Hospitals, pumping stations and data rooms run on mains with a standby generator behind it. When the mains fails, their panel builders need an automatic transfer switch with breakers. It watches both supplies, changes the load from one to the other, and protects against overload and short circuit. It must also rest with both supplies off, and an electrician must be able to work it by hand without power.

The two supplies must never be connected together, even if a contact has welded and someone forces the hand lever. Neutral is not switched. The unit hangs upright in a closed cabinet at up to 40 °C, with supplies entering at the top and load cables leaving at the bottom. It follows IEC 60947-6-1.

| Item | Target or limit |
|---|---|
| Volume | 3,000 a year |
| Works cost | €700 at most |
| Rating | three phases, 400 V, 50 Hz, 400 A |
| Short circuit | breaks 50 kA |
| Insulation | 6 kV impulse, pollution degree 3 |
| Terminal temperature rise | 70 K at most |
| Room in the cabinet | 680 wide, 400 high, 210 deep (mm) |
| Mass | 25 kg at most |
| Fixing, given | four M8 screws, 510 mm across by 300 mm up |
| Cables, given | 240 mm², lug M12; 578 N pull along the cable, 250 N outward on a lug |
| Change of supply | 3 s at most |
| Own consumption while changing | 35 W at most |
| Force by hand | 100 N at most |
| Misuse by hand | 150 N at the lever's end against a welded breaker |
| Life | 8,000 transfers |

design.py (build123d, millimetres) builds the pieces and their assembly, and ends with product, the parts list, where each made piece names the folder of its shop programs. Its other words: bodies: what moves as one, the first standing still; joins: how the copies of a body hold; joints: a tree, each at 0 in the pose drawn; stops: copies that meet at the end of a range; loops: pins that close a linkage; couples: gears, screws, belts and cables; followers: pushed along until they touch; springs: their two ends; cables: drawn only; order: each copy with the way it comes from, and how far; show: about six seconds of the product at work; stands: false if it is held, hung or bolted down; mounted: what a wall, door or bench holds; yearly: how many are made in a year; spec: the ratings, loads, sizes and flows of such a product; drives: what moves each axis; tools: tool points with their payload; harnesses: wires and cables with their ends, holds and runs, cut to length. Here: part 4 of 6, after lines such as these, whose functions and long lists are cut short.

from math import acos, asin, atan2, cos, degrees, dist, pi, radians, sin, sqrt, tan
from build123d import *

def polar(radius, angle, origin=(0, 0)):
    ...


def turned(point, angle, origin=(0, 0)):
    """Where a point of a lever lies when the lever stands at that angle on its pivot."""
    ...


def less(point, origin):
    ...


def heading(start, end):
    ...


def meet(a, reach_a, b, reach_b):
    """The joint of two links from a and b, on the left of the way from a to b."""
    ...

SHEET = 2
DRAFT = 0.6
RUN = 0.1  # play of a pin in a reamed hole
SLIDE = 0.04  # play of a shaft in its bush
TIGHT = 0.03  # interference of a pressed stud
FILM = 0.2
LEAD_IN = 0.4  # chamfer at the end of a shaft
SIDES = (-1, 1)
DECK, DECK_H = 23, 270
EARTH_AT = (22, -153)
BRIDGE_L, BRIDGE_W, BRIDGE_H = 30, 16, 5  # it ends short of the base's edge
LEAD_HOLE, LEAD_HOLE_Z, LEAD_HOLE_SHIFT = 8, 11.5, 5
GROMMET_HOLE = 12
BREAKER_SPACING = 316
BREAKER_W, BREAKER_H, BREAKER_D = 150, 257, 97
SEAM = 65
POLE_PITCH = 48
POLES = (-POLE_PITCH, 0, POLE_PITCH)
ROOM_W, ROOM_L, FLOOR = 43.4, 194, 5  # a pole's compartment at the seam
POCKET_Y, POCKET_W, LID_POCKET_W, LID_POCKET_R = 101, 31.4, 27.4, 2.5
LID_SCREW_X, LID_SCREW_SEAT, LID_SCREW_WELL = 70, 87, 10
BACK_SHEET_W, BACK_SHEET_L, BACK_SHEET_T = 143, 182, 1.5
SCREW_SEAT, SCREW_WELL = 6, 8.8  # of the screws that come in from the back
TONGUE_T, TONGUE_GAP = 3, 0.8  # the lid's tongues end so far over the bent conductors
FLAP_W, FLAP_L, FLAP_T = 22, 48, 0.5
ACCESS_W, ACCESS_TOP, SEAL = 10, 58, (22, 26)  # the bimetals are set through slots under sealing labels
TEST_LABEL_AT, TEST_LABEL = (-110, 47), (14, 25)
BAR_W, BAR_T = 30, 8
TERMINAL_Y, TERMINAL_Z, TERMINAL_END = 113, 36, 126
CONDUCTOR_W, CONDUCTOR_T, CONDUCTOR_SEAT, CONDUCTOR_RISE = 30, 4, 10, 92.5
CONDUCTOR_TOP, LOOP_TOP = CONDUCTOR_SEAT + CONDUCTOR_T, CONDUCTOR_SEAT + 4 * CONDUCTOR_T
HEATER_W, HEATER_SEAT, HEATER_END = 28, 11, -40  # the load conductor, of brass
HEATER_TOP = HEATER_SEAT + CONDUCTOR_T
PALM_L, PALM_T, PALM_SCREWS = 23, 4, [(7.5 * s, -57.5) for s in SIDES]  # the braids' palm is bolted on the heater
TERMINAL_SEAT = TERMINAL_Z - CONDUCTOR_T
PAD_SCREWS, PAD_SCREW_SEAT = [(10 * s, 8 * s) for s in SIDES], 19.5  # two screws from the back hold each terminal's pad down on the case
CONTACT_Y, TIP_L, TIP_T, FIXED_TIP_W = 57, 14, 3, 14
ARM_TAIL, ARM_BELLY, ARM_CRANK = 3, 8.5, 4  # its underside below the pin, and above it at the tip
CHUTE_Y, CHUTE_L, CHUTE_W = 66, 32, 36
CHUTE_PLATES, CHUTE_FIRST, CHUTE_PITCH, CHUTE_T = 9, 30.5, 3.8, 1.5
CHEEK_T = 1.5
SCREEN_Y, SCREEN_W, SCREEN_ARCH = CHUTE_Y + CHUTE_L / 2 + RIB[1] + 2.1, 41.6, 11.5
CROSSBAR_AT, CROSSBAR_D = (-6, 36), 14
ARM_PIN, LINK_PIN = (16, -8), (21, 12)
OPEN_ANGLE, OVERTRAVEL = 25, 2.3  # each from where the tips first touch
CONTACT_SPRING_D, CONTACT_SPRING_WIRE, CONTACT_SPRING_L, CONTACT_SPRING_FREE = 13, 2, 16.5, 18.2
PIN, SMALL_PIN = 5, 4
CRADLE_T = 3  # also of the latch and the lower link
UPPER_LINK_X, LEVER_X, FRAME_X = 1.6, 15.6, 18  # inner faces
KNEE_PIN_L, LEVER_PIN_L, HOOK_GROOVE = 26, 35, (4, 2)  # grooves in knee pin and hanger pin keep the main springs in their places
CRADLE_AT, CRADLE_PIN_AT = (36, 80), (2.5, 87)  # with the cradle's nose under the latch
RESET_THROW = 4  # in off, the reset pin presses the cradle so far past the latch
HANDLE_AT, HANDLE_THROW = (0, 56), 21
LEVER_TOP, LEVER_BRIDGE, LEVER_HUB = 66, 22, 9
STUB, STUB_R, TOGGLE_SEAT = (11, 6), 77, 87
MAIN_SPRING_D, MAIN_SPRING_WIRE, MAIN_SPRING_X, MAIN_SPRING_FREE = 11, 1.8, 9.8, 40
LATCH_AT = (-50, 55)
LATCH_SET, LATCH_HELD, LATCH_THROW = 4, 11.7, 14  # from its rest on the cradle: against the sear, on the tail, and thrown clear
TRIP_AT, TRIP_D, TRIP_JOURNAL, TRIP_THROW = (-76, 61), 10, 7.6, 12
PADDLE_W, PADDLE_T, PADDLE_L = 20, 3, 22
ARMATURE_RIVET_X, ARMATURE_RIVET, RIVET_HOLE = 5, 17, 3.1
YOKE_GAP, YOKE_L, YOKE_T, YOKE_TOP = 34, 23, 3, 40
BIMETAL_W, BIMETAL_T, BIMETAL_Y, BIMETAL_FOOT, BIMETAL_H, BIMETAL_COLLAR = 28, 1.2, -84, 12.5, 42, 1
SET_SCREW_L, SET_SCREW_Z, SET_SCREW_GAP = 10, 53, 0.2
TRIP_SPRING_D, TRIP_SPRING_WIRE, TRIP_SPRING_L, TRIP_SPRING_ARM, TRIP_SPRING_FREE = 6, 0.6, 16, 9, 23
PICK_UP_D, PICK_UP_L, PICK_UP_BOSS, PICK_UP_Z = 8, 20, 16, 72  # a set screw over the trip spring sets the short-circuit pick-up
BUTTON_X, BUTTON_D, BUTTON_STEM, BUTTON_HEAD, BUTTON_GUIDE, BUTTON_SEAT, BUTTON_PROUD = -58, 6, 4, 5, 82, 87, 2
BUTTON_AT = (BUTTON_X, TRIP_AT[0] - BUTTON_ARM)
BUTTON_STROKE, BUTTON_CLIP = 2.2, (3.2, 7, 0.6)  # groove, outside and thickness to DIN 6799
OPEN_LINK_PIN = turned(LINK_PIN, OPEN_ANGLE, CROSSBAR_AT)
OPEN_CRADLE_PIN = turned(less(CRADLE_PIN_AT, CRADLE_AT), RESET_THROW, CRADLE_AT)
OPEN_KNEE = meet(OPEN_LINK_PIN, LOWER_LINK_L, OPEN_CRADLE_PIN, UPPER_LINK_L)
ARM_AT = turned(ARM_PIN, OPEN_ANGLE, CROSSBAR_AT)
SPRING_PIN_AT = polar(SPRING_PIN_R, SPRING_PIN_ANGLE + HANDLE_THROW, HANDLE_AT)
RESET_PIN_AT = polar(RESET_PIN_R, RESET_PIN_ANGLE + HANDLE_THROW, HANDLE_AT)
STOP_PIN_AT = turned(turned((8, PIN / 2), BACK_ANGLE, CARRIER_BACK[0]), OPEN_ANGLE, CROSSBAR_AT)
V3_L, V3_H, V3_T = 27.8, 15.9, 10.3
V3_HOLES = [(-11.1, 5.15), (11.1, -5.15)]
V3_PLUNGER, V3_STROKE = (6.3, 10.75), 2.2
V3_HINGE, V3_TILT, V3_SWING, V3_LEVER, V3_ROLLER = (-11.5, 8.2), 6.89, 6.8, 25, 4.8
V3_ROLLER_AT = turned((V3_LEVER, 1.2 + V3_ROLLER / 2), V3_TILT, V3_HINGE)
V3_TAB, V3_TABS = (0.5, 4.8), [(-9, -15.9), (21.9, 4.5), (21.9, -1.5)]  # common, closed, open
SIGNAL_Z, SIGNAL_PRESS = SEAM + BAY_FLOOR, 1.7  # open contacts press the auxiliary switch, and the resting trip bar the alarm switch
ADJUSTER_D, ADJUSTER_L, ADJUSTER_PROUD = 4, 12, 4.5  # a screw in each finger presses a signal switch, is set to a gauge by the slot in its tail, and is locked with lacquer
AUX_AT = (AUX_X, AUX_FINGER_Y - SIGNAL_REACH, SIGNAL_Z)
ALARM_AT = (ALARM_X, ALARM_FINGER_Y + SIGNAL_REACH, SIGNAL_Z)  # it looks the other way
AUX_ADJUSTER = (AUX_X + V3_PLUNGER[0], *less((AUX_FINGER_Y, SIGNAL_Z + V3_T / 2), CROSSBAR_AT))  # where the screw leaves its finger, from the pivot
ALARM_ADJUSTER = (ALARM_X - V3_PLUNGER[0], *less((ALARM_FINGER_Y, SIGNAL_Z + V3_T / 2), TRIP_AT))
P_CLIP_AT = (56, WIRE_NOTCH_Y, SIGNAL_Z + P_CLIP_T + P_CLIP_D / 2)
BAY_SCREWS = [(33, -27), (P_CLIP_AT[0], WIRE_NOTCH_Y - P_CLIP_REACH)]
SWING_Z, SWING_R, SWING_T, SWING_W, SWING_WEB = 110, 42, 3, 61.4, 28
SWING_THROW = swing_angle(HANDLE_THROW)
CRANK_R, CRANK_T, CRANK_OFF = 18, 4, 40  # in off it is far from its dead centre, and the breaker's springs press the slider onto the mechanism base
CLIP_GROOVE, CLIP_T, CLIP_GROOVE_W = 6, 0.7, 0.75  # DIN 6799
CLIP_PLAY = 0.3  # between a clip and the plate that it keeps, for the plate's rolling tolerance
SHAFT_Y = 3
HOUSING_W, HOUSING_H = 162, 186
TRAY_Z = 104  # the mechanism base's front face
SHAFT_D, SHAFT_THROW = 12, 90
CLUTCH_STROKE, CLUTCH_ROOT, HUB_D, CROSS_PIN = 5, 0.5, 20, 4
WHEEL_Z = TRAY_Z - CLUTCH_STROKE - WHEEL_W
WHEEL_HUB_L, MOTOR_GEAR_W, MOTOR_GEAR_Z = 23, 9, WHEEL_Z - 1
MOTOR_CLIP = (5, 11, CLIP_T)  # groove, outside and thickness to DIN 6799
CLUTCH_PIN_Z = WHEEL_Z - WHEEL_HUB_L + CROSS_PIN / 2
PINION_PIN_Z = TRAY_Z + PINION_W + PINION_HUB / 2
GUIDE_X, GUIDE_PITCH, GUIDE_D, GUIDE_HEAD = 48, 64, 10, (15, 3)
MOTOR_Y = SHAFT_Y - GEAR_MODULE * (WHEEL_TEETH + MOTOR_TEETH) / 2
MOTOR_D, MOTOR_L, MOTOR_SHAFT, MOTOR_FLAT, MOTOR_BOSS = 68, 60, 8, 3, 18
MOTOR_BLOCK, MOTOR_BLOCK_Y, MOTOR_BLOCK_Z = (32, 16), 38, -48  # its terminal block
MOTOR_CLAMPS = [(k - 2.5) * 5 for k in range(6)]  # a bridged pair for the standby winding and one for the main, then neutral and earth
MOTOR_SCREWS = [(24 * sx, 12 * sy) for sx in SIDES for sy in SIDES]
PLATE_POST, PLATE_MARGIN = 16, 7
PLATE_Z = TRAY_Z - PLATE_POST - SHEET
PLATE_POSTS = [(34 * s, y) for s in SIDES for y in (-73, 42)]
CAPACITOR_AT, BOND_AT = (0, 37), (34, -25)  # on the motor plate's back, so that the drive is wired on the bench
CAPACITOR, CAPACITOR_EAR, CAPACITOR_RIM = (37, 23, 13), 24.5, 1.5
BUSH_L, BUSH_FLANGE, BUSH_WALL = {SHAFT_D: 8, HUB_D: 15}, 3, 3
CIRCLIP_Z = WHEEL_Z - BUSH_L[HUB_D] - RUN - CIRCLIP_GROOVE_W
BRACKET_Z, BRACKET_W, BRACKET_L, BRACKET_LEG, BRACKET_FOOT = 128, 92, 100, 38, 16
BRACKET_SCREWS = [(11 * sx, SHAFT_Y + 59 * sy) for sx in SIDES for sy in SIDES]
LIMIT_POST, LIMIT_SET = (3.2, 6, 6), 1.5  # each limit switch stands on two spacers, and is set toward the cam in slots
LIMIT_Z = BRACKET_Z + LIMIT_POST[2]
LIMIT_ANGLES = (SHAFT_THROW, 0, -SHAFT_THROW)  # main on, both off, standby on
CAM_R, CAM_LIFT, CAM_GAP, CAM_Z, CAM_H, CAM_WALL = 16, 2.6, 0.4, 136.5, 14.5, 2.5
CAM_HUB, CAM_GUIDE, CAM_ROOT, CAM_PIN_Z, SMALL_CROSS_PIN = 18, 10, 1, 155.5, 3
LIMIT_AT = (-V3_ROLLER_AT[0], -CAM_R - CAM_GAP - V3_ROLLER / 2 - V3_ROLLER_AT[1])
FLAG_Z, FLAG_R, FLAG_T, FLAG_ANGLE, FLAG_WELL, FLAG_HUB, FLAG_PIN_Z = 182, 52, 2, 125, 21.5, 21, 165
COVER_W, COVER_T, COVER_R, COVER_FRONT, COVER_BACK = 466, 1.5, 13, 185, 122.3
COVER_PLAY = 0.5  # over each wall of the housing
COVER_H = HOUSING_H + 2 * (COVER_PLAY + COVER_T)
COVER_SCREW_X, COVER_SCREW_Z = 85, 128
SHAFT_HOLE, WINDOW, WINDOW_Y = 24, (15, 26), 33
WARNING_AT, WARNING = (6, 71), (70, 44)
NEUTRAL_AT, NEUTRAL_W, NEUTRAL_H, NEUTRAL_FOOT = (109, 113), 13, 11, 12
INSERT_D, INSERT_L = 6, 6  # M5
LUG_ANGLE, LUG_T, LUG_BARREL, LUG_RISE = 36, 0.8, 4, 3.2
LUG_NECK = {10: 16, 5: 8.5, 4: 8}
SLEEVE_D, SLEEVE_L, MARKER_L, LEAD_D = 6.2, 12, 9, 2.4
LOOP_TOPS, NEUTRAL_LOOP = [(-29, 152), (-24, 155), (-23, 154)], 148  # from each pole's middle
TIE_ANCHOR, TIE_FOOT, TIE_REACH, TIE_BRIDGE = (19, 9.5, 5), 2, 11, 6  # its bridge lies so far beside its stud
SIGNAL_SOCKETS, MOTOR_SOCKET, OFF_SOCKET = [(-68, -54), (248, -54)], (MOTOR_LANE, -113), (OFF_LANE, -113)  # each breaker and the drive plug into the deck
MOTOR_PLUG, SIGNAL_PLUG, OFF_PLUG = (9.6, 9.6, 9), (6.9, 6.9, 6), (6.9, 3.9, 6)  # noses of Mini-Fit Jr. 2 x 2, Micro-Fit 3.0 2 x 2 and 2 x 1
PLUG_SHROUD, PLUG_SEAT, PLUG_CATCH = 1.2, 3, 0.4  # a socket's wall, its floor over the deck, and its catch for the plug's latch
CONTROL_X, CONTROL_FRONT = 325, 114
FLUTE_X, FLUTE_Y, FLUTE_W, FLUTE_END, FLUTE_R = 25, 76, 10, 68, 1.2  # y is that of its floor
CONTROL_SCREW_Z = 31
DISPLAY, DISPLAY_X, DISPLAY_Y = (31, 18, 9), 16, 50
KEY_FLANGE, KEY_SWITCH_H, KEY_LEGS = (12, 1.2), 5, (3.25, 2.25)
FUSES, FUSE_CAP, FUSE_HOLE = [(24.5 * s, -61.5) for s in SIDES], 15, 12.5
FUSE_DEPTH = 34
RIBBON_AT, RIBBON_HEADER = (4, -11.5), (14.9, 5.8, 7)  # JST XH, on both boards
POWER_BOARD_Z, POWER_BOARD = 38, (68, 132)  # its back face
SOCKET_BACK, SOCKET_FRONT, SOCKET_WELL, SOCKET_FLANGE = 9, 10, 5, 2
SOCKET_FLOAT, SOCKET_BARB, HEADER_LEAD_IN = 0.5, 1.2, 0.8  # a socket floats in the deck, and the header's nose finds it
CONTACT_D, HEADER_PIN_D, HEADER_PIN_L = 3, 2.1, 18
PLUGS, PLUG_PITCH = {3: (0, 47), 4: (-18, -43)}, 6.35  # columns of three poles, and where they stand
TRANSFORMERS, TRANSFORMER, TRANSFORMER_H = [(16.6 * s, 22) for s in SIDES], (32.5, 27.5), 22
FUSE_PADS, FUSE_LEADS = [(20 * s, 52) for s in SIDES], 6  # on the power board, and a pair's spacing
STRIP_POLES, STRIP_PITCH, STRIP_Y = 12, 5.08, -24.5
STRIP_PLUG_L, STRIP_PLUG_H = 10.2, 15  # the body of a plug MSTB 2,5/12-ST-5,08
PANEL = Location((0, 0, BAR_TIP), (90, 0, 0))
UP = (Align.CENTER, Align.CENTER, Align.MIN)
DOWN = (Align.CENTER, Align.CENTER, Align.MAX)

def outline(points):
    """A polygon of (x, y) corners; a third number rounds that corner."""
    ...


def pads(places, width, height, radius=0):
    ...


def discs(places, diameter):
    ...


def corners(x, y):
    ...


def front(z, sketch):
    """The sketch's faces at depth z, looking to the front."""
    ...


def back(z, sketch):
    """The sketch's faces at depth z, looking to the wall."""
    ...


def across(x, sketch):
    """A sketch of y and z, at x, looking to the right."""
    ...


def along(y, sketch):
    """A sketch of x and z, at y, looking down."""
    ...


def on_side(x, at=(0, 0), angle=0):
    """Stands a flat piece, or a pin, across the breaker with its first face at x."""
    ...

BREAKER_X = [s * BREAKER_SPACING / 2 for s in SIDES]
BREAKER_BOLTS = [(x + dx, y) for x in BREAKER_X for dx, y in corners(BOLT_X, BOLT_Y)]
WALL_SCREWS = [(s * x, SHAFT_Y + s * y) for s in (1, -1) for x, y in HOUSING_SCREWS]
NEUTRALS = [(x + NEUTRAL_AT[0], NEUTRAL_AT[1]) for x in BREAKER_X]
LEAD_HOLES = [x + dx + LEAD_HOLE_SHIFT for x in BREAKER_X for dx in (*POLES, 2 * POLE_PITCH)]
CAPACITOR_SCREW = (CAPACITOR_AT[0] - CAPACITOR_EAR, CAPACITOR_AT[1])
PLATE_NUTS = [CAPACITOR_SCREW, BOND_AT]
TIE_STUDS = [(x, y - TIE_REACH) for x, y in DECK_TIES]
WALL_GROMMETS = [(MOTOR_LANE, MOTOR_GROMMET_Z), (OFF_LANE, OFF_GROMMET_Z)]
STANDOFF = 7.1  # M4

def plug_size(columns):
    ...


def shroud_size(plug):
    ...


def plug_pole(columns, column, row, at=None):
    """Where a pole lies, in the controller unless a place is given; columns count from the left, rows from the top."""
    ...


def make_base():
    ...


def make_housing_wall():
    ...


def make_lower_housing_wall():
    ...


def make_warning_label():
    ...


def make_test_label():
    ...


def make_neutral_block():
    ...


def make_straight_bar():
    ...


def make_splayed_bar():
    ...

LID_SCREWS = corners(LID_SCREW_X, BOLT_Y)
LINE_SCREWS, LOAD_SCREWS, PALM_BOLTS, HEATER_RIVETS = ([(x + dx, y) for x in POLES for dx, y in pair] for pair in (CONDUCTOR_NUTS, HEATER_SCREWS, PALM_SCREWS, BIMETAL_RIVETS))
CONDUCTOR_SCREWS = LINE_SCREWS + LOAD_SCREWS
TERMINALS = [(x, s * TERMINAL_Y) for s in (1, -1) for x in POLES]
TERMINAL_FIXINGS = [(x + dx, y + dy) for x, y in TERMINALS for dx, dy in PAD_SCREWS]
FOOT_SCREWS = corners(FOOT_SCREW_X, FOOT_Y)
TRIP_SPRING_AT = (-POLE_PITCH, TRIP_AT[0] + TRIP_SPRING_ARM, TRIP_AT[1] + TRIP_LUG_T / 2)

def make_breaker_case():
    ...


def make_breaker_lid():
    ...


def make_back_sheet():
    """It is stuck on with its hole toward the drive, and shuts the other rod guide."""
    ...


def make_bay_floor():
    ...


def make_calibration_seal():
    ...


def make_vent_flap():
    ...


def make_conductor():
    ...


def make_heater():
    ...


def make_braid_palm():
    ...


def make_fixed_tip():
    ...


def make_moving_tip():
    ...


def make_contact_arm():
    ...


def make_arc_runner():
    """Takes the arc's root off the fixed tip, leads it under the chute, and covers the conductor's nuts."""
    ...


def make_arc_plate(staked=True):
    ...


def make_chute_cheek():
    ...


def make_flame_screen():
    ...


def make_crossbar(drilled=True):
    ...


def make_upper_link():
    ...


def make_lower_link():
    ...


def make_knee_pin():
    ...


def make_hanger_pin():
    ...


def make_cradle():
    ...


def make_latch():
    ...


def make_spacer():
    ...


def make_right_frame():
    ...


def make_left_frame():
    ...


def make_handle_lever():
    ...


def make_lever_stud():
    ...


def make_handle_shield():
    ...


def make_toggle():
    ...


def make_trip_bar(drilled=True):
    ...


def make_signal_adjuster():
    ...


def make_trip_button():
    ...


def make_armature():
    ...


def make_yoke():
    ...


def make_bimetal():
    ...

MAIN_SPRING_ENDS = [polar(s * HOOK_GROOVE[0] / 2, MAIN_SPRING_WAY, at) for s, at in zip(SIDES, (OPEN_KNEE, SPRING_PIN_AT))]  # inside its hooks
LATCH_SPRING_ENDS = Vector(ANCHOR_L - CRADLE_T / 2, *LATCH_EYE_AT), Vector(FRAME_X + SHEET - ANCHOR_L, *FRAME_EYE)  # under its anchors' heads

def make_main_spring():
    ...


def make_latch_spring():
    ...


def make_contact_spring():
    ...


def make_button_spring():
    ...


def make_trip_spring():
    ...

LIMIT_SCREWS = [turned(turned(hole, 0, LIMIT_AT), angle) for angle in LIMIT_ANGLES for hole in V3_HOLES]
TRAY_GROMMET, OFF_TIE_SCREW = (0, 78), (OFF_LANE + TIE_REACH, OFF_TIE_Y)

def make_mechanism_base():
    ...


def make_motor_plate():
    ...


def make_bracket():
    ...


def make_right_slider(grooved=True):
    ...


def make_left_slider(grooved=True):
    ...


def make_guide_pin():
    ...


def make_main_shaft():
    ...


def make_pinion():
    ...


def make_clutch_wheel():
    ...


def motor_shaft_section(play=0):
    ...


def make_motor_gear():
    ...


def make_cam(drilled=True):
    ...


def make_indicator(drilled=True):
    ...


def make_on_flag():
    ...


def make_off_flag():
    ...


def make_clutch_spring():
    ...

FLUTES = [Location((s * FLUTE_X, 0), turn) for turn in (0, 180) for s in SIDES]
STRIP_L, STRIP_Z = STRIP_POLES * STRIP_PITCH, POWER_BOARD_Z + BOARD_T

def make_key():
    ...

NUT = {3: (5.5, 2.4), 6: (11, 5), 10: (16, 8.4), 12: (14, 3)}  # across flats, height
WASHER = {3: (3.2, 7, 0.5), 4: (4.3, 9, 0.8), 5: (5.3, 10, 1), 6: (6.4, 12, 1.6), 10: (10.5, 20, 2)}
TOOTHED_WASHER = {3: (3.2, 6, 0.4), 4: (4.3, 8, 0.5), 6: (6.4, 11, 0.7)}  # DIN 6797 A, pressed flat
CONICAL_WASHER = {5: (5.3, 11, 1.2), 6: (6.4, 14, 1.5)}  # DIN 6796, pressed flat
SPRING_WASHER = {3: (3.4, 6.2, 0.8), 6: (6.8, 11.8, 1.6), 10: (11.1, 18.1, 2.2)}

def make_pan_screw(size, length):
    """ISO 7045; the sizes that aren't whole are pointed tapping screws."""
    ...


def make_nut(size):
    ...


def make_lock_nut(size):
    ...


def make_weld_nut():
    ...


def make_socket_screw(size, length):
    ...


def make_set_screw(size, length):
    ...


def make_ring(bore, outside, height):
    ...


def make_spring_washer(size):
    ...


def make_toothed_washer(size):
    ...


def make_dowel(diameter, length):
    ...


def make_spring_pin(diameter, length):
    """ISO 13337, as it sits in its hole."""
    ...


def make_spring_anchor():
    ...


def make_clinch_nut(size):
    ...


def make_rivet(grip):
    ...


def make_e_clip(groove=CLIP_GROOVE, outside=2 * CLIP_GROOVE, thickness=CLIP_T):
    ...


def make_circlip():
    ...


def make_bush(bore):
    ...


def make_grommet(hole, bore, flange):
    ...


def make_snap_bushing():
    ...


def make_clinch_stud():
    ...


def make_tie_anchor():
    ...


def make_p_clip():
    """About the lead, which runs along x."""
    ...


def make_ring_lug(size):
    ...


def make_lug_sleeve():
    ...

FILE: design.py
def make_motor_case():
    with BuildPart() as case:
        Cylinder(MOTOR_D / 2, 24, align=DOWN)  # gearbox
        Cylinder(MOTOR_D / 2 - 1, MOTOR_L, align=DOWN)
        fillet(case.edges().sort_by(Axis.Z)[0], 3)
        extrude(along(MOTOR_BLOCK_Y, pads([(0, MOTOR_BLOCK_Z)], *MOTOR_BLOCK, 1)), 10)
        extrude(along(MOTOR_BLOCK_Y, discs([(x, MOTOR_BLOCK_Z) for x in MOTOR_CLAMPS], 3.5)), 4, mode=Mode.SUBTRACT)
        extrude(front(MOTOR_BLOCK_Z - MOTOR_BLOCK[1] / 2, discs([(x, MOTOR_BLOCK_Y - 2.5) for x in MOTOR_CLAMPS], 3.5)), 2, mode=Mode.SUBTRACT)  # the clamps' screws
        Cylinder(MOTOR_BOSS / 2, SHEET, align=UP)
        Cylinder(MOTOR_SHAFT / 2 + 0.03, 30, mode=Mode.SUBTRACT)
        extrude(back(0, discs(MOTOR_SCREWS, 4)), 8, mode=Mode.SUBTRACT)
    return case.part


def make_motor_shaft():
    shoulder, (groove, outside, _) = MOTOR_GEAR_Z - PLATE_Z, MOTOR_CLIP
    with BuildPart() as shaft:
        extrude(back(shoulder, discs([(0, 0)], MOTOR_SHAFT)), shoulder + 14.9)
        extrude(front(shoulder, motor_shaft_section(SLIDE)), MOTOR_GEAR_W + 2)
        extrude(front(shoulder + MOTOR_GEAR_W, discs([(0, 0)], outside) - discs([(0, 0)], groove)), CLIP_GROOVE_W, mode=Mode.SUBTRACT)
    return shaft.part


def make_capacitor():
    length, height, thickness = CAPACITOR
    with BuildPart() as case:
        Box(*CAPACITOR, align=UP)
        fillet(case.edges().filter_by(Axis.Y), 1)
        extrude(along(height / 2, pads([(0, thickness / 2)], length - 3, thickness - 3)), CAPACITOR_RIM, mode=Mode.SUBTRACT)  # the resin lies below the rim
        extrude(pads([(CAPACITOR_EAR - 1.5, 0)], 13, 12, 4) - discs([(CAPACITOR_EAR, 0)], 4.3), 2.5)
    return case.part


def v3_body(lever):
    mid, (common, *ends) = V3_T / 2, V3_TABS
    with BuildPart() as body:
        extrude(pads([(0, 0)], V3_L, V3_H, 1) - discs(V3_HOLES, 3.1), V3_T)
        extrude(back(V3_T, pads([(0, 0)], 14, 8)), 0.25, mode=Mode.SUBTRACT)
        extrude(along(V3_H / 2, discs([(V3_PLUNGER[0], mid)], 4 if lever else 3.4)), 6, mode=Mode.SUBTRACT)
        extrude(front(mid, pads([(common[0], common[1] + 4.5)], V3_TAB[0], 9) + pads([(x - 4.5, y) for x, y in ends], 9, V3_TAB[0])), V3_TAB[1] / 2, both=True)
        if lever:
            with Locations(*[(*V3_HINGE, z) for z in (1.2, V3_T - 1.2)]):
                Box(3, 2, 2.4)
            with Locations((*V3_HINGE, mid)):
                Cylinder(0.8, V3_T - 2, mode=Mode.SUBTRACT)
    return body.part


def make_limit_switch():
    return v3_body(True)


def make_limit_lever():
    with BuildPart() as lever:
        with Locations(Location((*V3_HINGE, V3_T / 2), (0, 0, V3_TILT))):
            Cylinder(0.7, V3_T - 2.2)
            with Locations((V3_LEVER / 2, 0.65, 0)):
                Box(V3_LEVER, 0.5, 4.4)
            with Locations(*[(V3_LEVER, 0.9 + V3_ROLLER / 4, z) for z in (-1.95, 1.95)]):
                Box(3, V3_ROLLER / 2 + 1, 0.5)
            with Locations((V3_LEVER, 1.2 + V3_ROLLER / 2, 0)):
                Cylinder(V3_ROLLER / 2, 3.2)
                Cylinder(0.8, 5)
        extrude(along(V3_PLUNGER[1] + 0.1, discs([(V3_PLUNGER[0], V3_T / 2)], 3)), 4)
    return lever.part


def make_signal_switch():
    return v3_body(False)


def make_signal_plunger():
    with BuildPart() as plunger:
        extrude(along(V3_PLUNGER[1], discs([(V3_PLUNGER[0], V3_T / 2)], 3.2)), 6)
        fillet(plunger.edges().group_by(Axis.Y)[-1], 1)
    return plunger.part


def make_tact_switch():
    leg = [(2.7, 1.2), (2.7, 1.5), (3.4, 1.5), (3.4, 0), (3.1, 0), (3.1, 1.2)]
    with BuildPart() as body:
        Box(6, 6, 3.5, align=UP)
        extrude(back(3.5, discs([(0, 0)], 3.7)), 1.3, mode=Mode.SUBTRACT)
        for s, y in corners(1, KEY_LEGS[1]):
            extrude(along(y, outline([(s * x, z) for x, z in leg])), 0.35, both=True)
    return body.part


def make_tact_button():
    with BuildPart() as button:
        extrude(back(KEY_SWITCH_H, discs([(0, 0)], 3.5)), 2.3)
    return button.part


def make_display():
    with BuildPart() as display:
        Box(*DISPLAY, align=UP)
        with BuildSketch(Plane.XY.offset(DISPLAY[2])):  # three digits of seven segments
            for x in (-10, 0, 10):
                add(pads([(x + 0.5 * k, 5.4 * k) for k in (-1, 0, 1)], 4, 1))
                with Locations(*[(x + dx + 0.09 * y, y) for dx, y in corners(2.8, 2.7)]):
                    Rectangle(1, 4.2, rotation=-5)
                add(discs([(x + 4, -5.4)], 1))
        extrude(amount=-0.8, mode=Mode.SUBTRACT)
    return display.part


def make_fuse_holder():
    with BuildPart() as holder:
        Cylinder(FUSE_CAP / 2, 2, align=UP)
        fillet(holder.edges().sort_by(Axis.Z)[-1], 0.6)
        extrude(back(2, discs([(0, 0)], 10.6) - discs([(0, 0)], 9.8)), 1, mode=Mode.SUBTRACT)  # the cap's rim
        extrude(back(2, Rot(0, 0, 35) * pads([(0, 0)], 7.5, 1.2)), 1.2, mode=Mode.SUBTRACT)
        Cylinder(6, 10, align=DOWN)
        Cylinder(5, FUSE_DEPTH - 6, align=DOWN)
        extrude(front(-FUSE_DEPTH, pads([(s * FUSE_LEADS / 2, 0) for s in SIDES], 0.5, 2.8)), 6)
    return holder.part


def make_transformer():
    with BuildPart() as transformer:
        extrude(pads([(0, 0)], *TRANSFORMER, 1.5), TRANSFORMER_H)
    return transformer.part


def plug_bores(columns, diameter):
    return discs([plug_pole(columns, column, row, (0, 0)) for column in range(columns) for row in range(3)], diameter)

def panel_housing(width, length, height):
    """It snaps into the deck from behind, with its wires on."""
    with BuildPart() as housing:
        extrude(front(-SOCKET_BACK, pads([(0, 0)], width, length)), SOCKET_BACK + height)
        chamfer(housing.edges().group_by(Axis.Z)[-1], LEAD_IN)
        extrude(back(-SHEET, pads([(0, 0)], width + 2 * SOCKET_FLANGE, length + 2 * SOCKET_FLANGE, 1)), 1.2)
        for s in SIDES:  # barbs
            extrude(along(0, outline([(s * width / 2, 0), (s * width / 2, 3), (s * (width / 2 + SOCKET_BARB), 0)])), 2.5, both=True)
    return housing.part


def make_harness_socket(columns):
    width, length = plug_size(columns)
    with BuildPart() as socket:
        add(panel_housing(width, length, SOCKET_FRONT))
        extrude(front(-SOCKET_BACK, plug_bores(columns, CONTACT_D)), SOCKET_BACK + SOCKET_FRONT, mode=Mode.SUBTRACT)
        extrude(back(SOCKET_FRONT, pads([(0, 0)], width - 2.4, length - 2.4)), SOCKET_WELL, mode=Mode.SUBTRACT)
    return socket.part


def make_harness_header(columns):
    (width, length), reach = plug_size(columns), POWER_BOARD_Z - DECK - SOCKET_FRONT
    with BuildPart() as header:
        extrude(back(0, pads([(0, 0)], width, length)), reach)
        extrude(back(0, pads([(0, 0)], width - 2.7, length - 2.7, 1)), reach + SOCKET_WELL - 0.5)
        chamfer(header.edges().group_by(Axis.Z)[0], HEADER_LEAD_IN)
        extrude(back(0, plug_bores(columns, HEADER_PIN_D)), reach + SOCKET_WELL, mode=Mode.SUBTRACT)
    return header.part


def make_header_pin():
    with BuildPart() as pin:
        Cylinder(HEADER_PIN_D / 2, HEADER_PIN_L, align=UP)
        chamfer(pin.edges().sort_by(Axis.Z)[-1], LEAD_IN)
    return pin.part


def make_deck_socket(plug):
    (width, length, depth), shroud = plug, shroud_size(plug)
    with BuildPart() as socket:
        add(panel_housing(*shroud, PLUG_SEAT + depth))
        extrude(front(PLUG_SEAT, pads([(0, 0)], width + 2 * RUN, length + 2 * RUN)), depth, mode=Mode.SUBTRACT)
        extrude(back(PLUG_SEAT + depth - 1, pads([(0, -shroud[1] / 2)], 3, 2 * PLUG_CATCH)), 2)
    return socket.part


def make_ribbon_header():
    length, width, height = RIBBON_HEADER
    with BuildPart() as header:
        Box(length, width, height, align=UP)
        extrude(back(height, pads([(0, 0)], length - 1.6, width - 1.6)), 5, mode=Mode.SUBTRACT)
    return header.part


def make_strip_header():
    with BuildPart() as header:
        extrude(pads([(-6, 0)], 12, STRIP_L + 2), 8.6)
        extrude(across(0, pads([(0, 4.3)], STRIP_L, 6.6)), -8, mode=Mode.SUBTRACT)
    return header.part


def make_strip_plug():
    poles = [(k - (STRIP_POLES - 1) / 2) * STRIP_PITCH for k in range(STRIP_POLES)]
    with BuildPart() as plug:
        extrude(across(-8, pads([(0, 4.3)], STRIP_L, 6.6)), 8)
        extrude(across(0, pads([(0, STRIP_PLUG_H / 2)], STRIP_L, STRIP_PLUG_H)), STRIP_PLUG_L)
        extrude(across(STRIP_PLUG_L, pads([(y, 4.3) for y in poles], 3, 3.6)), -5, mode=Mode.SUBTRACT)
        extrude(back(STRIP_PLUG_H, discs([(6.5, y) for y in poles], 3.6)), 3, mode=Mode.SUBTRACT)
    return plug.part


# Where the copies stand, in the panel's frame

FLIP = Rot(0, 180, 0)  # for what goes in from behind
HALF_TURN = Rot(0, 0, 180)
BREAKERS = [Pos(x, 0, DECK) for x in BREAKER_X]
SHAFT = Pos(0, SHAFT_Y)
CONTROLLER = Pos(CONTROL_X, 0)
SWING_AT = (0, DECK + SWING_Z)
FOLLOWER_AT = polar(CRANK_R, CRANK_OFF, SWING_AT)
BAR_TOP = DECK + TERMINAL_Z + BAR_T
EARTH_Z = BRIDGE_H + SHEET
EARTH_SEAT, BOND_SEAT = EARTH_Z + NUT[6][1] + TOOTHED_WASHER[6][2], TOOTHED_WASHER[4][2]
BOND = Pos(*BOND_AT, PLATE_Z) * FLIP * Rot(0, 0, 90)
TAB_Z = DECK + BREAKER_D + SHEET
PALM_TOP = HEATER_TOP + PALM_T
SIGNALS = [Pos(*AUX_AT), Pos(*ALARM_AT) * HALF_TURN]
COVER_STACKS = [SHAFT * Pos(x, y, COVER_SCREW_Z) * Rot(-90 if y > 0 else 90, 0, 0) for x, y in corners(COVER_SCREW_X, COVER_H / 2)]
CONTROL_STACKS = [CONTROLLER * flute * Pos(0, FLUTE_Y, CONTROL_SCREW_Z) * Rot(-90, 0, 0) for flute in FLUTES]
CONTACT_SPRING_ENDS = [turned((0, ARM_PIN[1] - ARM_TAIL - drop), OPEN_ANGLE, CROSSBAR_AT) for drop in (CONTACT_SPRING_L, 0)]
TERMINAL_STACKS = [(bx + x, y, BAR_TOP + LUG_T * (y > 0)) for bx in BREAKER_X for x, y in TERMINALS]
PHASE_LUGS = [Pos(x, y, BAR_TOP) * Rot(0, 0, 90 + LUG_ANGLE) for x, y, _ in TERMINAL_STACKS if y > 0]
NEUTRAL_LUGS = [Pos(x, y, DECK + NEUTRAL_H) * Rot(0, 0, 90) for x, y in NEUTRALS]
SLEEVES = [lug * on_side(LUG_NECK[size], (0, LUG_RISE)) for size, lugs in ((10, PHASE_LUGS), (5, NEUTRAL_LUGS)) for lug in lugs]
NEUTRAL_LOOPS = [[Vector(x, NEUTRAL_LOOP, DECK + NEUTRAL_H + LUG_RISE), Vector(hole, NEUTRAL_LOOP, LEAD_HOLE_Z)] for (x, _), hole in zip(NEUTRALS, LEAD_HOLES[3::4])]
MARKERS = [place * Pos(0, 0, SLEEVE_L) for place in SLEEVES[:6]] + [Plane((a + b) / 2, z_dir=b - a).location * Pos(0, 0, -MARKER_L / 2) for a, b in NEUTRAL_LOOPS]
HANDLE = Pos(0, *HANDLE_AT) * Rot(HANDLE_THROW, 0, 0)
LIMITS = [SHAFT * Rot(0, 0, angle) * Pos(*LIMIT_AT, LIMIT_Z) for angle in LIMIT_ANGLES]
PRESSED_ROLLER = meet(less((0, 0), LIMIT_AT), CAM_R + CAM_LIFT + V3_ROLLER / 2, V3_HINGE, dist(V3_HINGE, V3_ROLLER_AT))
LIMIT_PRESS = [(heading(V3_HINGE, V3_ROLLER_AT) - heading(V3_HINGE, PRESSED_ROLLER)) * (angle == 0) for angle in LIMIT_ANGLES]
LIMIT_LEVERS = [place * Pos(*V3_HINGE) * Rot(0, 0, -press) * Pos(*V3_HINGE).inverse() for place, press in zip(LIMITS, LIMIT_PRESS)]
SENSING_POLES = [plug_pole(3, column, row) for column in range(3) for row in range(3) if (column, row) != (1, 1)]
DRIVE_POLES = [plug_pole(4, column, row) for column in (0, 2, 3) for row in range(3)]
FUSE_TIES, TRANSFORMER_TOP = [(pad[0], at[1]) for pad, at in zip(FUSE_PADS, TRANSFORMERS)], STRIP_Z + TRANSFORMER_H
KEY_NAMES = ["On key-1", "Off key-1", "On key-2", *[f"Menu key-{k}" for k in range(1, 6)]]


def placed(piece, *places):
    return [PANEL * place * piece for place in places]


def spots(points, z, turn=Location(), on=Location()):
    return [on * Pos(p[0], p[1], z) * turn for p in points]


def in_breakers(*places):
    return [breaker * place for breaker in BREAKERS for place in places]


def pinned(length, *ats, xs=(0,)):
    """Pins across both breakers."""
    return in_breakers(*[on_side(x - length / 2, at) for at in ats for x in xs])


def sprung(xs, ends):
    return in_breakers(*[Pos(x, *ends[0]) * Rot(heading(*ends) - 90, 0, 0) for x in xs])


def on_swing_axis(x, outward=True):
    """At x on the right and -x on the left, turned with the swing arms."""
    return [on_side(s * x, SWING_AT, SWING_THROW) * (Location() if (s > 0) == outward else FLIP) for s in SIDES]


def cross_pin(length, z):
    return SHAFT * on_side(-length / 2, (0, z))


if __name__ == "__main__":
    sleeve, key = make_lug_sleeve(), make_key()
    contact, header_pin = make_ring(HEADER_PIN_D - TIGHT, CONTACT_D, SOCKET_BACK + SOCKET_FRONT - SOCKET_WELL), make_header_pin()
    bar_z = TERMINAL_Z + BAR_T / 2
    outer_leg, inner_leg = (BREAKER_SPACING / 2 + s * (SWING_W / 2 - SWING_T) for s in (1, -1))
    clip_off = CLIP_PLAY + CLIP_T / 2
    assembly = Compound(children=[
        *placed(make_base(), Location()),  # Base
        *placed(make_clinch_nut(6), *spots(BREAKER_BOLTS, DECK - SHEET, FLIP)),  # Clinch nut M6
        *placed(make_weld_nut(), Pos(*EARTH_AT, EARTH_Z)),  # Earth nut
        *placed(make_clinch_nut(4), *spots(WALL_SCREWS, DECK - SHEET, FLIP)),  # Clinch nut M4
        *placed(make_grommet(LEAD_HOLE, 5, 1), *[Pos(x, DECK_H / 2, LEAD_HOLE_Z) * Rot(-90, 0, 0) for x in LEAD_HOLES]),  # Lead grommet
        *placed(make_snap_bushing(), Pos(*TRAY_GROMMET, TRAY_Z)),  # Snap bushing
        *placed(make_grommet(GROMMET_HOLE, 8, 1.5), *[Pos(x, SHAFT_Y - HOUSING_H / 2, z) * Rot(90, 0, 0) for x, z in WALL_GROMMETS]),  # Harness grommet
        *placed(make_clinch_stud(), *spots(TIE_STUDS, DECK, FLIP)),  # Anchor stud
        *placed(make_tie_anchor(), *spots(TIE_STUDS, DECK - SHEET, FLIP * Rot(0, 0, 90)), Pos(*OFF_TIE_SCREW, TRAY_Z) * HALF_TURN),  # Tie anchor
        *placed(make_lock_nut(4), *spots(TIE_STUDS, DECK - SHEET - TIE_FOOT, FLIP)),  # Anchor nut
        *placed(make_pan_screw(4, 6), Pos(*OFF_TIE_SCREW, TRAY_Z + TIE_FOOT)),  # Anchor screw
        *placed(make_harness_socket(3), CONTROLLER * Pos(*PLUGS[3], DECK)),  # Sensing socket
        *placed(make_harness_socket(4), CONTROLLER * Pos(*PLUGS[4], DECK)),  # Drive socket
        *placed(contact, *spots(SENSING_POLES, DECK - SOCKET_BACK, on=CONTROLLER)),  # Sensing contact
        *placed(contact, *spots(DRIVE_POLES, DECK - SOCKET_BACK, on=CONTROLLER)),  # Drive contact
        *placed(make_deck_socket(MOTOR_PLUG), Pos(*MOTOR_SOCKET, DECK)),  # Motor socket
        *placed(make_deck_socket(SIGNAL_PLUG), *spots(SIGNAL_SOCKETS, DECK)),  # Signal socket
        *placed(make_deck_socket(OFF_PLUG), Pos(*OFF_SOCKET, DECK)),  # Off socket
        *placed(make_capacitor(), Pos(*CAPACITOR_AT, PLATE_Z) * FLIP),  # Motor capacitor
        *placed(make_pan_screw(4, 8), Pos(*CAPACITOR_SCREW, PLATE_Z - 2.5) * FLIP),  # Capacitor screw
        *placed(make_pan_screw(6, 14), Pos(*EARTH_AT, EARTH_SEAT + WASHER[6][2] + SPRING_WASHER[6][2])),  # Earth screw
        *placed(make_spring_washer(6), Pos(*EARTH_AT, EARTH_SEAT + WASHER[6][2])),  # Spring washer M6
        *placed(make_ring(*WASHER[6]), Pos(*EARTH_AT, EARTH_SEAT)),  # Washer M6
        *placed(make_toothed_washer(6), Pos(*EARTH_AT, EARTH_Z + NUT[6][1])),  # Earth washer
        *placed(make_toothed_washer(4), BOND, *spots(WALL_SCREWS, DECK + SHEET)),  # Serrated lock washer
        *placed(make_ring_lug(4), BOND * Pos(0, 0, BOND_SEAT)),  # Bonding lug
        *placed(make_pan_screw(4, 6), BOND * Pos(0, 0, BOND_SEAT + LUG_T)),  # Bonding screw
        *placed(make_neutral_block(), *spots(NEUTRALS, DECK)),  # Neutral block
        *placed(make_ring(5, INSERT_D, -INSERT_L), *spots(NEUTRALS, DECK + NEUTRAL_H)),  # Neutral insert
        *placed(make_pan_screw(3.5, 9.5), *spots(NEUTRALS, DECK - SHEET, Pos(-NEUTRAL_FOOT, 0) * FLIP)),  # Block screw
        *placed(make_ring_lug(5), *NEUTRAL_LUGS),  # Neutral lug
        *placed(make_ring(*WASHER[5]), *spots(NEUTRALS, DECK + NEUTRAL_H + LUG_T)),  # Neutral washer
        *placed(make_pan_screw(5, 8), *spots(NEUTRALS, DECK + NEUTRAL_H + LUG_T + WASHER[5][2])),  # Neutral screw

        *placed(make_breaker_case(), *BREAKERS),  # Breaker case
        *placed(make_breaker_lid(), *BREAKERS),  # Breaker lid
        *placed(make_pan_screw(4.2, 38), *in_breakers(*spots(LID_SCREWS, LID_SCREW_SEAT))),  # Lid screw
        *placed(make_back_sheet(), BREAKERS[0], BREAKERS[1] * Pos(0, 0, BACK_SHEET_T) * FLIP),  # Back sheet
        *placed(make_vent_flap(), *in_breakers(*[Pos(x, POCKET_Y - 0.5, BREAKER_D) * Rot(DRAFT - 90, 0, 0) * Pos(0, FLAP_L / 2 + 0.5) for x in POLES])),  # Vent flap
        *placed(make_test_label(), *in_breakers(Pos(-BREAKER_W / 2, 0, SEAM) * Rot(0, -DRAFT, 0) * on_side(-FILM, less(TEST_LABEL_AT, (0, SEAM))))),  # Test label
        *placed(make_calibration_seal(), *in_breakers(*[Pos(x, -ROOM_L / 2 - TONGUE_T, SEAM) * Rot(90 + DRAFT, 0, 0) * Pos(0, TERMINAL_Z + TONGUE_GAP + 0.3 + SEAL[1] / 2 - SEAM) for x in POLES])),  # Calibration seal
        *placed(make_conductor(), *in_breakers(*[Pos(x, 0) for x in POLES])),  # Conductor
        *placed(make_heater(), *in_breakers(*[Pos(x, 0) for x in POLES])),  # Heater
        *placed(make_clinch_nut(4), *in_breakers(*spots(LINE_SCREWS, CONDUCTOR_TOP))),  # Conductor nut
        *placed(make_pan_screw(4, 10), *in_breakers(*spots(CONDUCTOR_SCREWS, SCREW_SEAT, FLIP))),  # Conductor screw
        *placed(make_pan_screw(4, 16), *in_breakers(*spots(TERMINAL_FIXINGS, PAD_SCREW_SEAT, FLIP))),  # Pad screw
        *placed(make_nut(10), *in_breakers(*spots(TERMINALS, TERMINAL_SEAT, FLIP))),  # Terminal nut
        *placed(make_fixed_tip(), *in_breakers(*[Pos(x, CONTACT_Y, LOOP_TOP) for x in POLES])),  # Fixed tip
        *placed(make_arc_runner(), *in_breakers(*[Pos(x, CONTACT_Y + TIP_L / 2 + RUN, LOOP_TOP) for x in POLES])),  # Arc runner
        *placed(make_moving_tip(), *in_breakers(*[Pos(x, *CROSSBAR_AT) * Rot(OPEN_ANGLE, 0, 0) * Pos(0, CONTACT_Y - CROSSBAR_AT[0], ARM_PIN[1] + ARM_CRANK) * FLIP for x in POLES])),  # Moving tip
        *placed(make_contact_arm(), *in_breakers(*[on_side(x, ARM_AT, OPEN_ANGLE) for x in POLES])),  # Contact arm
        *placed(make_braid_palm(), *in_breakers(*[Pos(x, 0, HEATER_TOP) for x in POLES])),  # Braid palm
        *placed(make_ring(*CONICAL_WASHER[5]), *in_breakers(*spots(PALM_BOLTS, PALM_TOP))),  # Palm washer
        *placed(make_socket_screw(5, 14), *in_breakers(*spots(PALM_BOLTS, PALM_TOP + CONICAL_WASHER[5][2]))),  # Palm screw
        *placed(make_spring_pin(PIN, 24), *pinned(24, ARM_AT, xs=POLES)),  # Arm pin
        *placed(make_contact_spring(), *sprung(POLES, CONTACT_SPRING_ENDS)),  # Contact spring
        *placed(make_crossbar(), *in_breakers(Pos(0, *CROSSBAR_AT) * Rot(OPEN_ANGLE, 0, 0))),  # Crossbar
        *placed(make_arc_plate(), *in_breakers(*[Pos(x, CHUTE_Y, CHUTE_FIRST + k * CHUTE_PITCH) for x in POLES for k in range(CHUTE_PLATES)])),  # Arc plate
        *placed(make_chute_cheek(), *in_breakers(*[on_side(x + s * (CHUTE_W + CHEEK_T) / 2, (CHUTE_Y, FLOOR)) for x in POLES for s in SIDES])),  # Chute cheek
        *placed(make_flame_screen(), *in_breakers(*[Pos(x, SCREEN_Y, FLOOR) * Rot(90, 0, 0) for x in POLES])),  # Flame screen
        *placed(make_left_frame(), *in_breakers(on_side(-FRAME_X))),  # Left frame
        *placed(make_right_frame(), *in_breakers(on_side(FRAME_X))),  # Right frame
        *placed(make_clinch_nut(4), *in_breakers(*spots(FOOT_SCREWS, CONDUCTOR_SEAT + SHEET))),  # Frame nut
        *placed(make_pan_screw(4, 8), *in_breakers(*spots(FOOT_SCREWS, SCREW_SEAT, FLIP))),  # Frame screw
        *placed(make_dowel(PIN, 40), *pinned(40, CRADLE_AT, LATCH_AT, STOP_PIN_AT)),  # Frame pin
        *placed(make_spacer(), *in_breakers(*[on_side(x, at) for x in (-FRAME_X, CRADLE_T / 2 + RUN) for at in (CRADLE_AT, LATCH_AT)])),  # Spacer
        *placed(make_cradle(), *in_breakers(on_side(0, CRADLE_AT, RESET_THROW))),  # Cradle
        *placed(make_latch(), *in_breakers(on_side(0, LATCH_AT, -LATCH_SET))),  # Latch
        *placed(make_spring_anchor(), *in_breakers(*[Pos(at) * Rot(0, -90 * s, 0) for s, at in zip(SIDES, LATCH_SPRING_ENDS)])),  # Spring anchor
        *placed(make_latch_spring(), *in_breakers(Plane(LATCH_SPRING_ENDS[0], z_dir=LATCH_SPRING_ENDS[1] - LATCH_SPRING_ENDS[0]).location)),  # Latch spring
        *placed(make_upper_link(), *in_breakers(*[on_side(s * (UPPER_LINK_X + SHEET / 2), OPEN_KNEE, heading(OPEN_KNEE, OPEN_CRADLE_PIN)) for s in SIDES])),  # Upper link
        *placed(make_lower_link(), *in_breakers(on_side(0, OPEN_LINK_PIN, heading(OPEN_LINK_PIN, OPEN_KNEE)))),  # Lower link
        *placed(make_dowel(PIN, 8), *pinned(8, OPEN_CRADLE_PIN)),  # Cradle pin
        *placed(make_knee_pin(), *in_breakers(on_side(0, OPEN_KNEE))),  # Knee pin
        *placed(make_dowel(PIN, LEVER_PIN_L), *pinned(LEVER_PIN_L, OPEN_LINK_PIN)),  # Link pin
        *placed(make_handle_lever(), *in_breakers(on_side(0, HANDLE_AT, HANDLE_THROW))),  # Handle lever
        *placed(make_clinch_nut(3), *in_breakers(HANDLE * Pos(0, 0, LEVER_TOP - SHEET) * FLIP)),  # Toggle nut
        *placed(make_dowel(SMALL_PIN, LEVER_PIN_L), *pinned(LEVER_PIN_L, RESET_PIN_AT)),  # Lever pin
        *placed(make_hanger_pin(), *in_breakers(on_side(0, SPRING_PIN_AT))),  # Hanger pin
        *placed(make_lever_stud(), *in_breakers(*[Pos(s * (FRAME_X + SHEET), *HANDLE_AT) * Rot(0, s * 90, 0) for s in SIDES])),  # Lever stud
        *placed(make_main_spring(), *sprung([s * MAIN_SPRING_X for s in SIDES], MAIN_SPRING_ENDS)),  # Main spring
        *placed(make_handle_shield(), *in_breakers(HANDLE)),  # Handle shield
        *placed(make_toggle(), *in_breakers(HANDLE)),  # Toggle
        *placed(make_pan_screw(3, 25), *in_breakers(HANDLE * Pos(0, 0, TOGGLE_SEAT))),  # Toggle screw
        *placed(make_trip_bar(), *in_breakers(Pos(0, *TRIP_AT))),  # Trip bar
        *placed(make_trip_spring(), *in_breakers(Pos(*TRIP_SPRING_AT))),  # Trip spring
        *placed(make_set_screw(PICK_UP_D, PICK_UP_L), *in_breakers(Pos(*TRIP_SPRING_AT) * Pos(0, 0, TRIP_SPRING_L + PICK_UP_L))),  # Pick-up screw
        *placed(make_trip_button(), *in_breakers(Pos(*BUTTON_AT, BUTTON_GUIDE))),  # Trip button
        *placed(make_button_spring(), *in_breakers(Pos(*BUTTON_AT, BUTTON_SEAT))),  # Button spring
        *placed(make_e_clip(*BUTTON_CLIP), *in_breakers(Pos(*BUTTON_AT, BUTTON_GUIDE) * FLIP)),  # Button clip
        *placed(make_armature(), *in_breakers(*[Pos(x, TRIP_AT[0] + PADDLE_T / 2, TRIP_AT[1]) for x in POLES])),  # Armature
        *placed(make_rivet(PADDLE_T + SHEET), *in_breakers(*[Pos(x + s * ARMATURE_RIVET_X, *less(TRIP_AT, (PADDLE_T / 2, ARMATURE_RIVET))) * Rot(90, 0, 0) for x in POLES for s in SIDES])),  # Armature rivet
        *placed(make_yoke(), *in_breakers(*[Pos(x, 0) for x in POLES])),  # Yoke
        *placed(make_clinch_nut(5), *in_breakers(*spots(PALM_BOLTS, HEATER_SEAT - YOKE_T, FLIP))),  # Yoke nut
        *placed(make_bimetal(), *in_breakers(*[Pos(x, BIMETAL_Y, HEATER_TOP) for x in POLES])),  # Bimetal
        *placed(make_rivet(CONDUCTOR_T + BIMETAL_T), *in_breakers(*spots(HEATER_RIVETS, HEATER_TOP + BIMETAL_T))),  # Bimetal rivet
        *placed(make_set_screw(3, SET_SCREW_L), *in_breakers(*[Pos(x, TRIP_AT[0] - PADDLE_T / 2 - SET_SCREW_GAP - SET_SCREW_L, SET_SCREW_Z) * Rot(90, 0, 0) for x in POLES])),  # Calibration screw
        *placed(make_nut(3), *in_breakers(*[Pos(x, BIMETAL_Y, SET_SCREW_Z) * Rot(90, 0, 0) for x in POLES])),  # Calibration nut
        *placed(make_signal_switch(), *in_breakers(*SIGNALS)),  # Signal switch
        *placed(make_signal_plunger(), *in_breakers(*[switch * Pos(0, -SIGNAL_PRESS) for switch in SIGNALS])),  # Signal plunger
        *placed(make_bay_floor(), *in_breakers(Pos(0, 0, SEAM))),  # Bay floor

        *placed(make_pan_screw(2.9, 13), *in_breakers(*spots(BAY_SCREWS, SEAM, FLIP))),  # Signal screw
        *placed(make_p_clip(), *in_breakers(Pos(*P_CLIP_AT))),  # Lead clip
        *placed(make_signal_adjuster(), *in_breakers(*[Pos(0, *pivot) * Pos(*at) * Rot(-90 * s, 0, 0) * Pos(0, 0, ADJUSTER_PROUD) for s, pivot, at in zip(SIDES, (CROSSBAR_AT, TRIP_AT), (AUX_ADJUSTER, ALARM_ADJUSTER))])),  # Signal adjuster

        *placed(make_straight_bar(), *in_breakers(*[turn * Pos(0, TERMINAL_Y, bar_z) for turn in (Location(), HALF_TURN)])),  # Straight bar
        *placed(make_splayed_bar(), *in_breakers(*[turn * Pos(s * POLE_PITCH, TERMINAL_Y, bar_z) * Rot(0, 90 - 90 * s, 0) for turn in (Location(), HALF_TURN) for s in SIDES])),  # Splayed bar
        *placed(make_ring_lug(10), *PHASE_LUGS),  # Phase lug
        *placed(sleeve, *SLEEVES[0:6:3]),  # Yellow sleeve
        *placed(sleeve, *SLEEVES[1:6:3]),  # Green sleeve
        *placed(sleeve, *SLEEVES[2:6:3]),  # Red sleeve
        *placed(sleeve, *SLEEVES[6:]),  # Blue sleeve
        *placed(make_ring(LEAD_D, LEAD_D + 1.6, MARKER_L), *MARKERS),  # Wire marker
        *placed(make_ring(*WASHER[10]), *[Pos(*at) for at in TERMINAL_STACKS]),  # Terminal washer
        *placed(make_spring_washer(10), *[Pos(x, y, z + WASHER[10][2]) for x, y, z in TERMINAL_STACKS]),  # Terminal spring washer
        *placed(make_socket_screw(10, 30), *[Pos(x, y, z + WASHER[10][2] + SPRING_WASHER[10][2]) for x, y, z in TERMINAL_STACKS]),  # Terminal screw

        *placed(make_housing_wall(), SHAFT * Pos(0, 0, DECK)),  # Housing wall
        *placed(make_lower_housing_wall(), SHAFT * Pos(0, 0, DECK) * HALF_TURN),  # Lower housing wall
        *placed(make_clinch_nut(3), *[stack * Pos(0, 0, -COVER_T - COVER_PLAY - SHEET) * FLIP for stack in COVER_STACKS]),  # Cover nut
        *placed(make_pan_screw(4, 8), *spots(WALL_SCREWS, DECK + SHEET + BOND_SEAT)),  # Housing screw
        *placed(make_warning_label(), SHAFT * Pos(WARNING_AT[0], HOUSING_H / 2, WARNING_AT[1]) * Rot(-90, 0, 0)),  # Warning label
        *placed(make_mechanism_base(), Pos(0, 0, TRAY_Z)),  # Mechanism base
        *placed(make_ring(4, STANDOFF, PLATE_POST), *spots(PLATE_POSTS, TRAY_Z, FLIP)),  # Plate standoff
        *placed(make_motor_plate(), Pos(0, 0, PLATE_Z)),  # Motor plate
        *placed(make_clinch_nut(4), *spots(PLATE_NUTS, PLATE_Z + SHEET)),  # Plate nut
        *placed(make_pan_screw(4, 8), *spots(PLATE_POSTS, PLATE_Z, FLIP)),  # Plate screw
        *placed(make_motor_case(), Pos(0, MOTOR_Y, PLATE_Z)),  # Motor case
        *placed(make_motor_shaft(), Pos(0, MOTOR_Y, PLATE_Z)),  # Motor shaft
        *placed(make_pan_screw(4, 8), *spots(MOTOR_SCREWS, PLATE_Z + SHEET, on=Pos(0, MOTOR_Y))),  # Motor screw
        *placed(make_motor_gear(), Pos(0, MOTOR_Y, MOTOR_GEAR_Z)),  # Motor gear
        *placed(make_e_clip(*MOTOR_CLIP), Pos(0, MOTOR_Y, MOTOR_GEAR_Z + MOTOR_GEAR_W)),  # Motor clip
        *placed(make_bush(HUB_D), SHAFT * Pos(0, 0, PLATE_Z + SHEET)),  # Rear bush
        *placed(make_clutch_wheel(), SHAFT * Pos(0, 0, WHEEL_Z)),  # Clutch wheel
        *placed(make_circlip(), SHAFT * Pos(0, 0, CIRCLIP_Z)),  # Wheel circlip
        *placed(make_main_shaft(), SHAFT),  # Main shaft
        *placed(make_pinion(), SHAFT * Pos(0, 0, TRAY_Z)),  # Pinion
        *placed(make_dowel(CROSS_PIN, 20), cross_pin(20, CLUTCH_PIN_Z)),  # Clutch pin
        *placed(make_dowel(CROSS_PIN, 20), cross_pin(20, PINION_PIN_Z)),  # Pinion pin
        *placed(make_bracket(), SHAFT * Pos(0, 0, TRAY_Z)),  # Bracket
        *placed(make_pan_screw(4, 6), *spots(BRACKET_SCREWS, TRAY_Z + SHEET)),  # Bracket screw
        *placed(make_bush(SHAFT_D), SHAFT * Pos(0, 0, BRACKET_Z)),  # Front bush
        *placed(make_clutch_spring(), SHAFT * Pos(0, 0, BRACKET_Z + BUSH_FLANGE)),  # Clutch spring
        *placed(make_cam(), SHAFT * Pos(0, 0, CAM_Z)),  # Cam
        *placed(make_dowel(SMALL_CROSS_PIN, 18), cross_pin(18, CAM_PIN_Z)),  # Cam pin
        *placed(make_indicator(), SHAFT * Pos(0, 0, FLAG_Z)),  # Indicator
        *placed(make_dowel(SMALL_CROSS_PIN, 20), cross_pin(20, FLAG_PIN_Z)),  # Indicator pin
        *placed(make_on_flag(), SHAFT * Pos(0, 0, FLAG_Z)),  # On flag
        *placed(make_off_flag(), SHAFT * Pos(0, WINDOW_Y, FLAG_Z + FILM)),  # Off flag
        *placed(make_ring(*LIMIT_POST), *spots(LIMIT_SCREWS, BRACKET_Z, on=SHAFT)),  # Limit standoff
        *placed(make_limit_switch(), *LIMITS[::2]),  # Limit switch
        *placed(make_limit_switch(), LIMITS[1]),  # Off limit switch
        *placed(make_limit_lever(), *LIMIT_LEVERS[::2]),  # Limit lever
        *placed(make_limit_lever(), LIMIT_LEVERS[1]),  # Off limit lever
        *placed(make_pan_screw(3, 25), *spots(LIMIT_SCREWS, LIMIT_Z + V3_T, on=SHAFT)),  # Limit screw
        *placed(make_ring(*WASHER[3]), *spots(LIMIT_SCREWS, BRACKET_Z - SHEET, FLIP, SHAFT)),  # Limit washer
        *placed(make_nut(3), *spots(LIMIT_SCREWS, BRACKET_Z - SHEET - WASHER[3][2], FLIP, SHAFT)),  # Limit nut
        *placed(make_left_slider(), Pos(0, 0, TRAY_Z)),  # Left slider
        *placed(make_right_slider(), Pos(0, 0, TRAY_Z)),  # Right slider
        *placed(make_guide_pin(), *spots(corners(GUIDE_X, GUIDE_PITCH / 2), TRAY_Z)),  # Guide pin
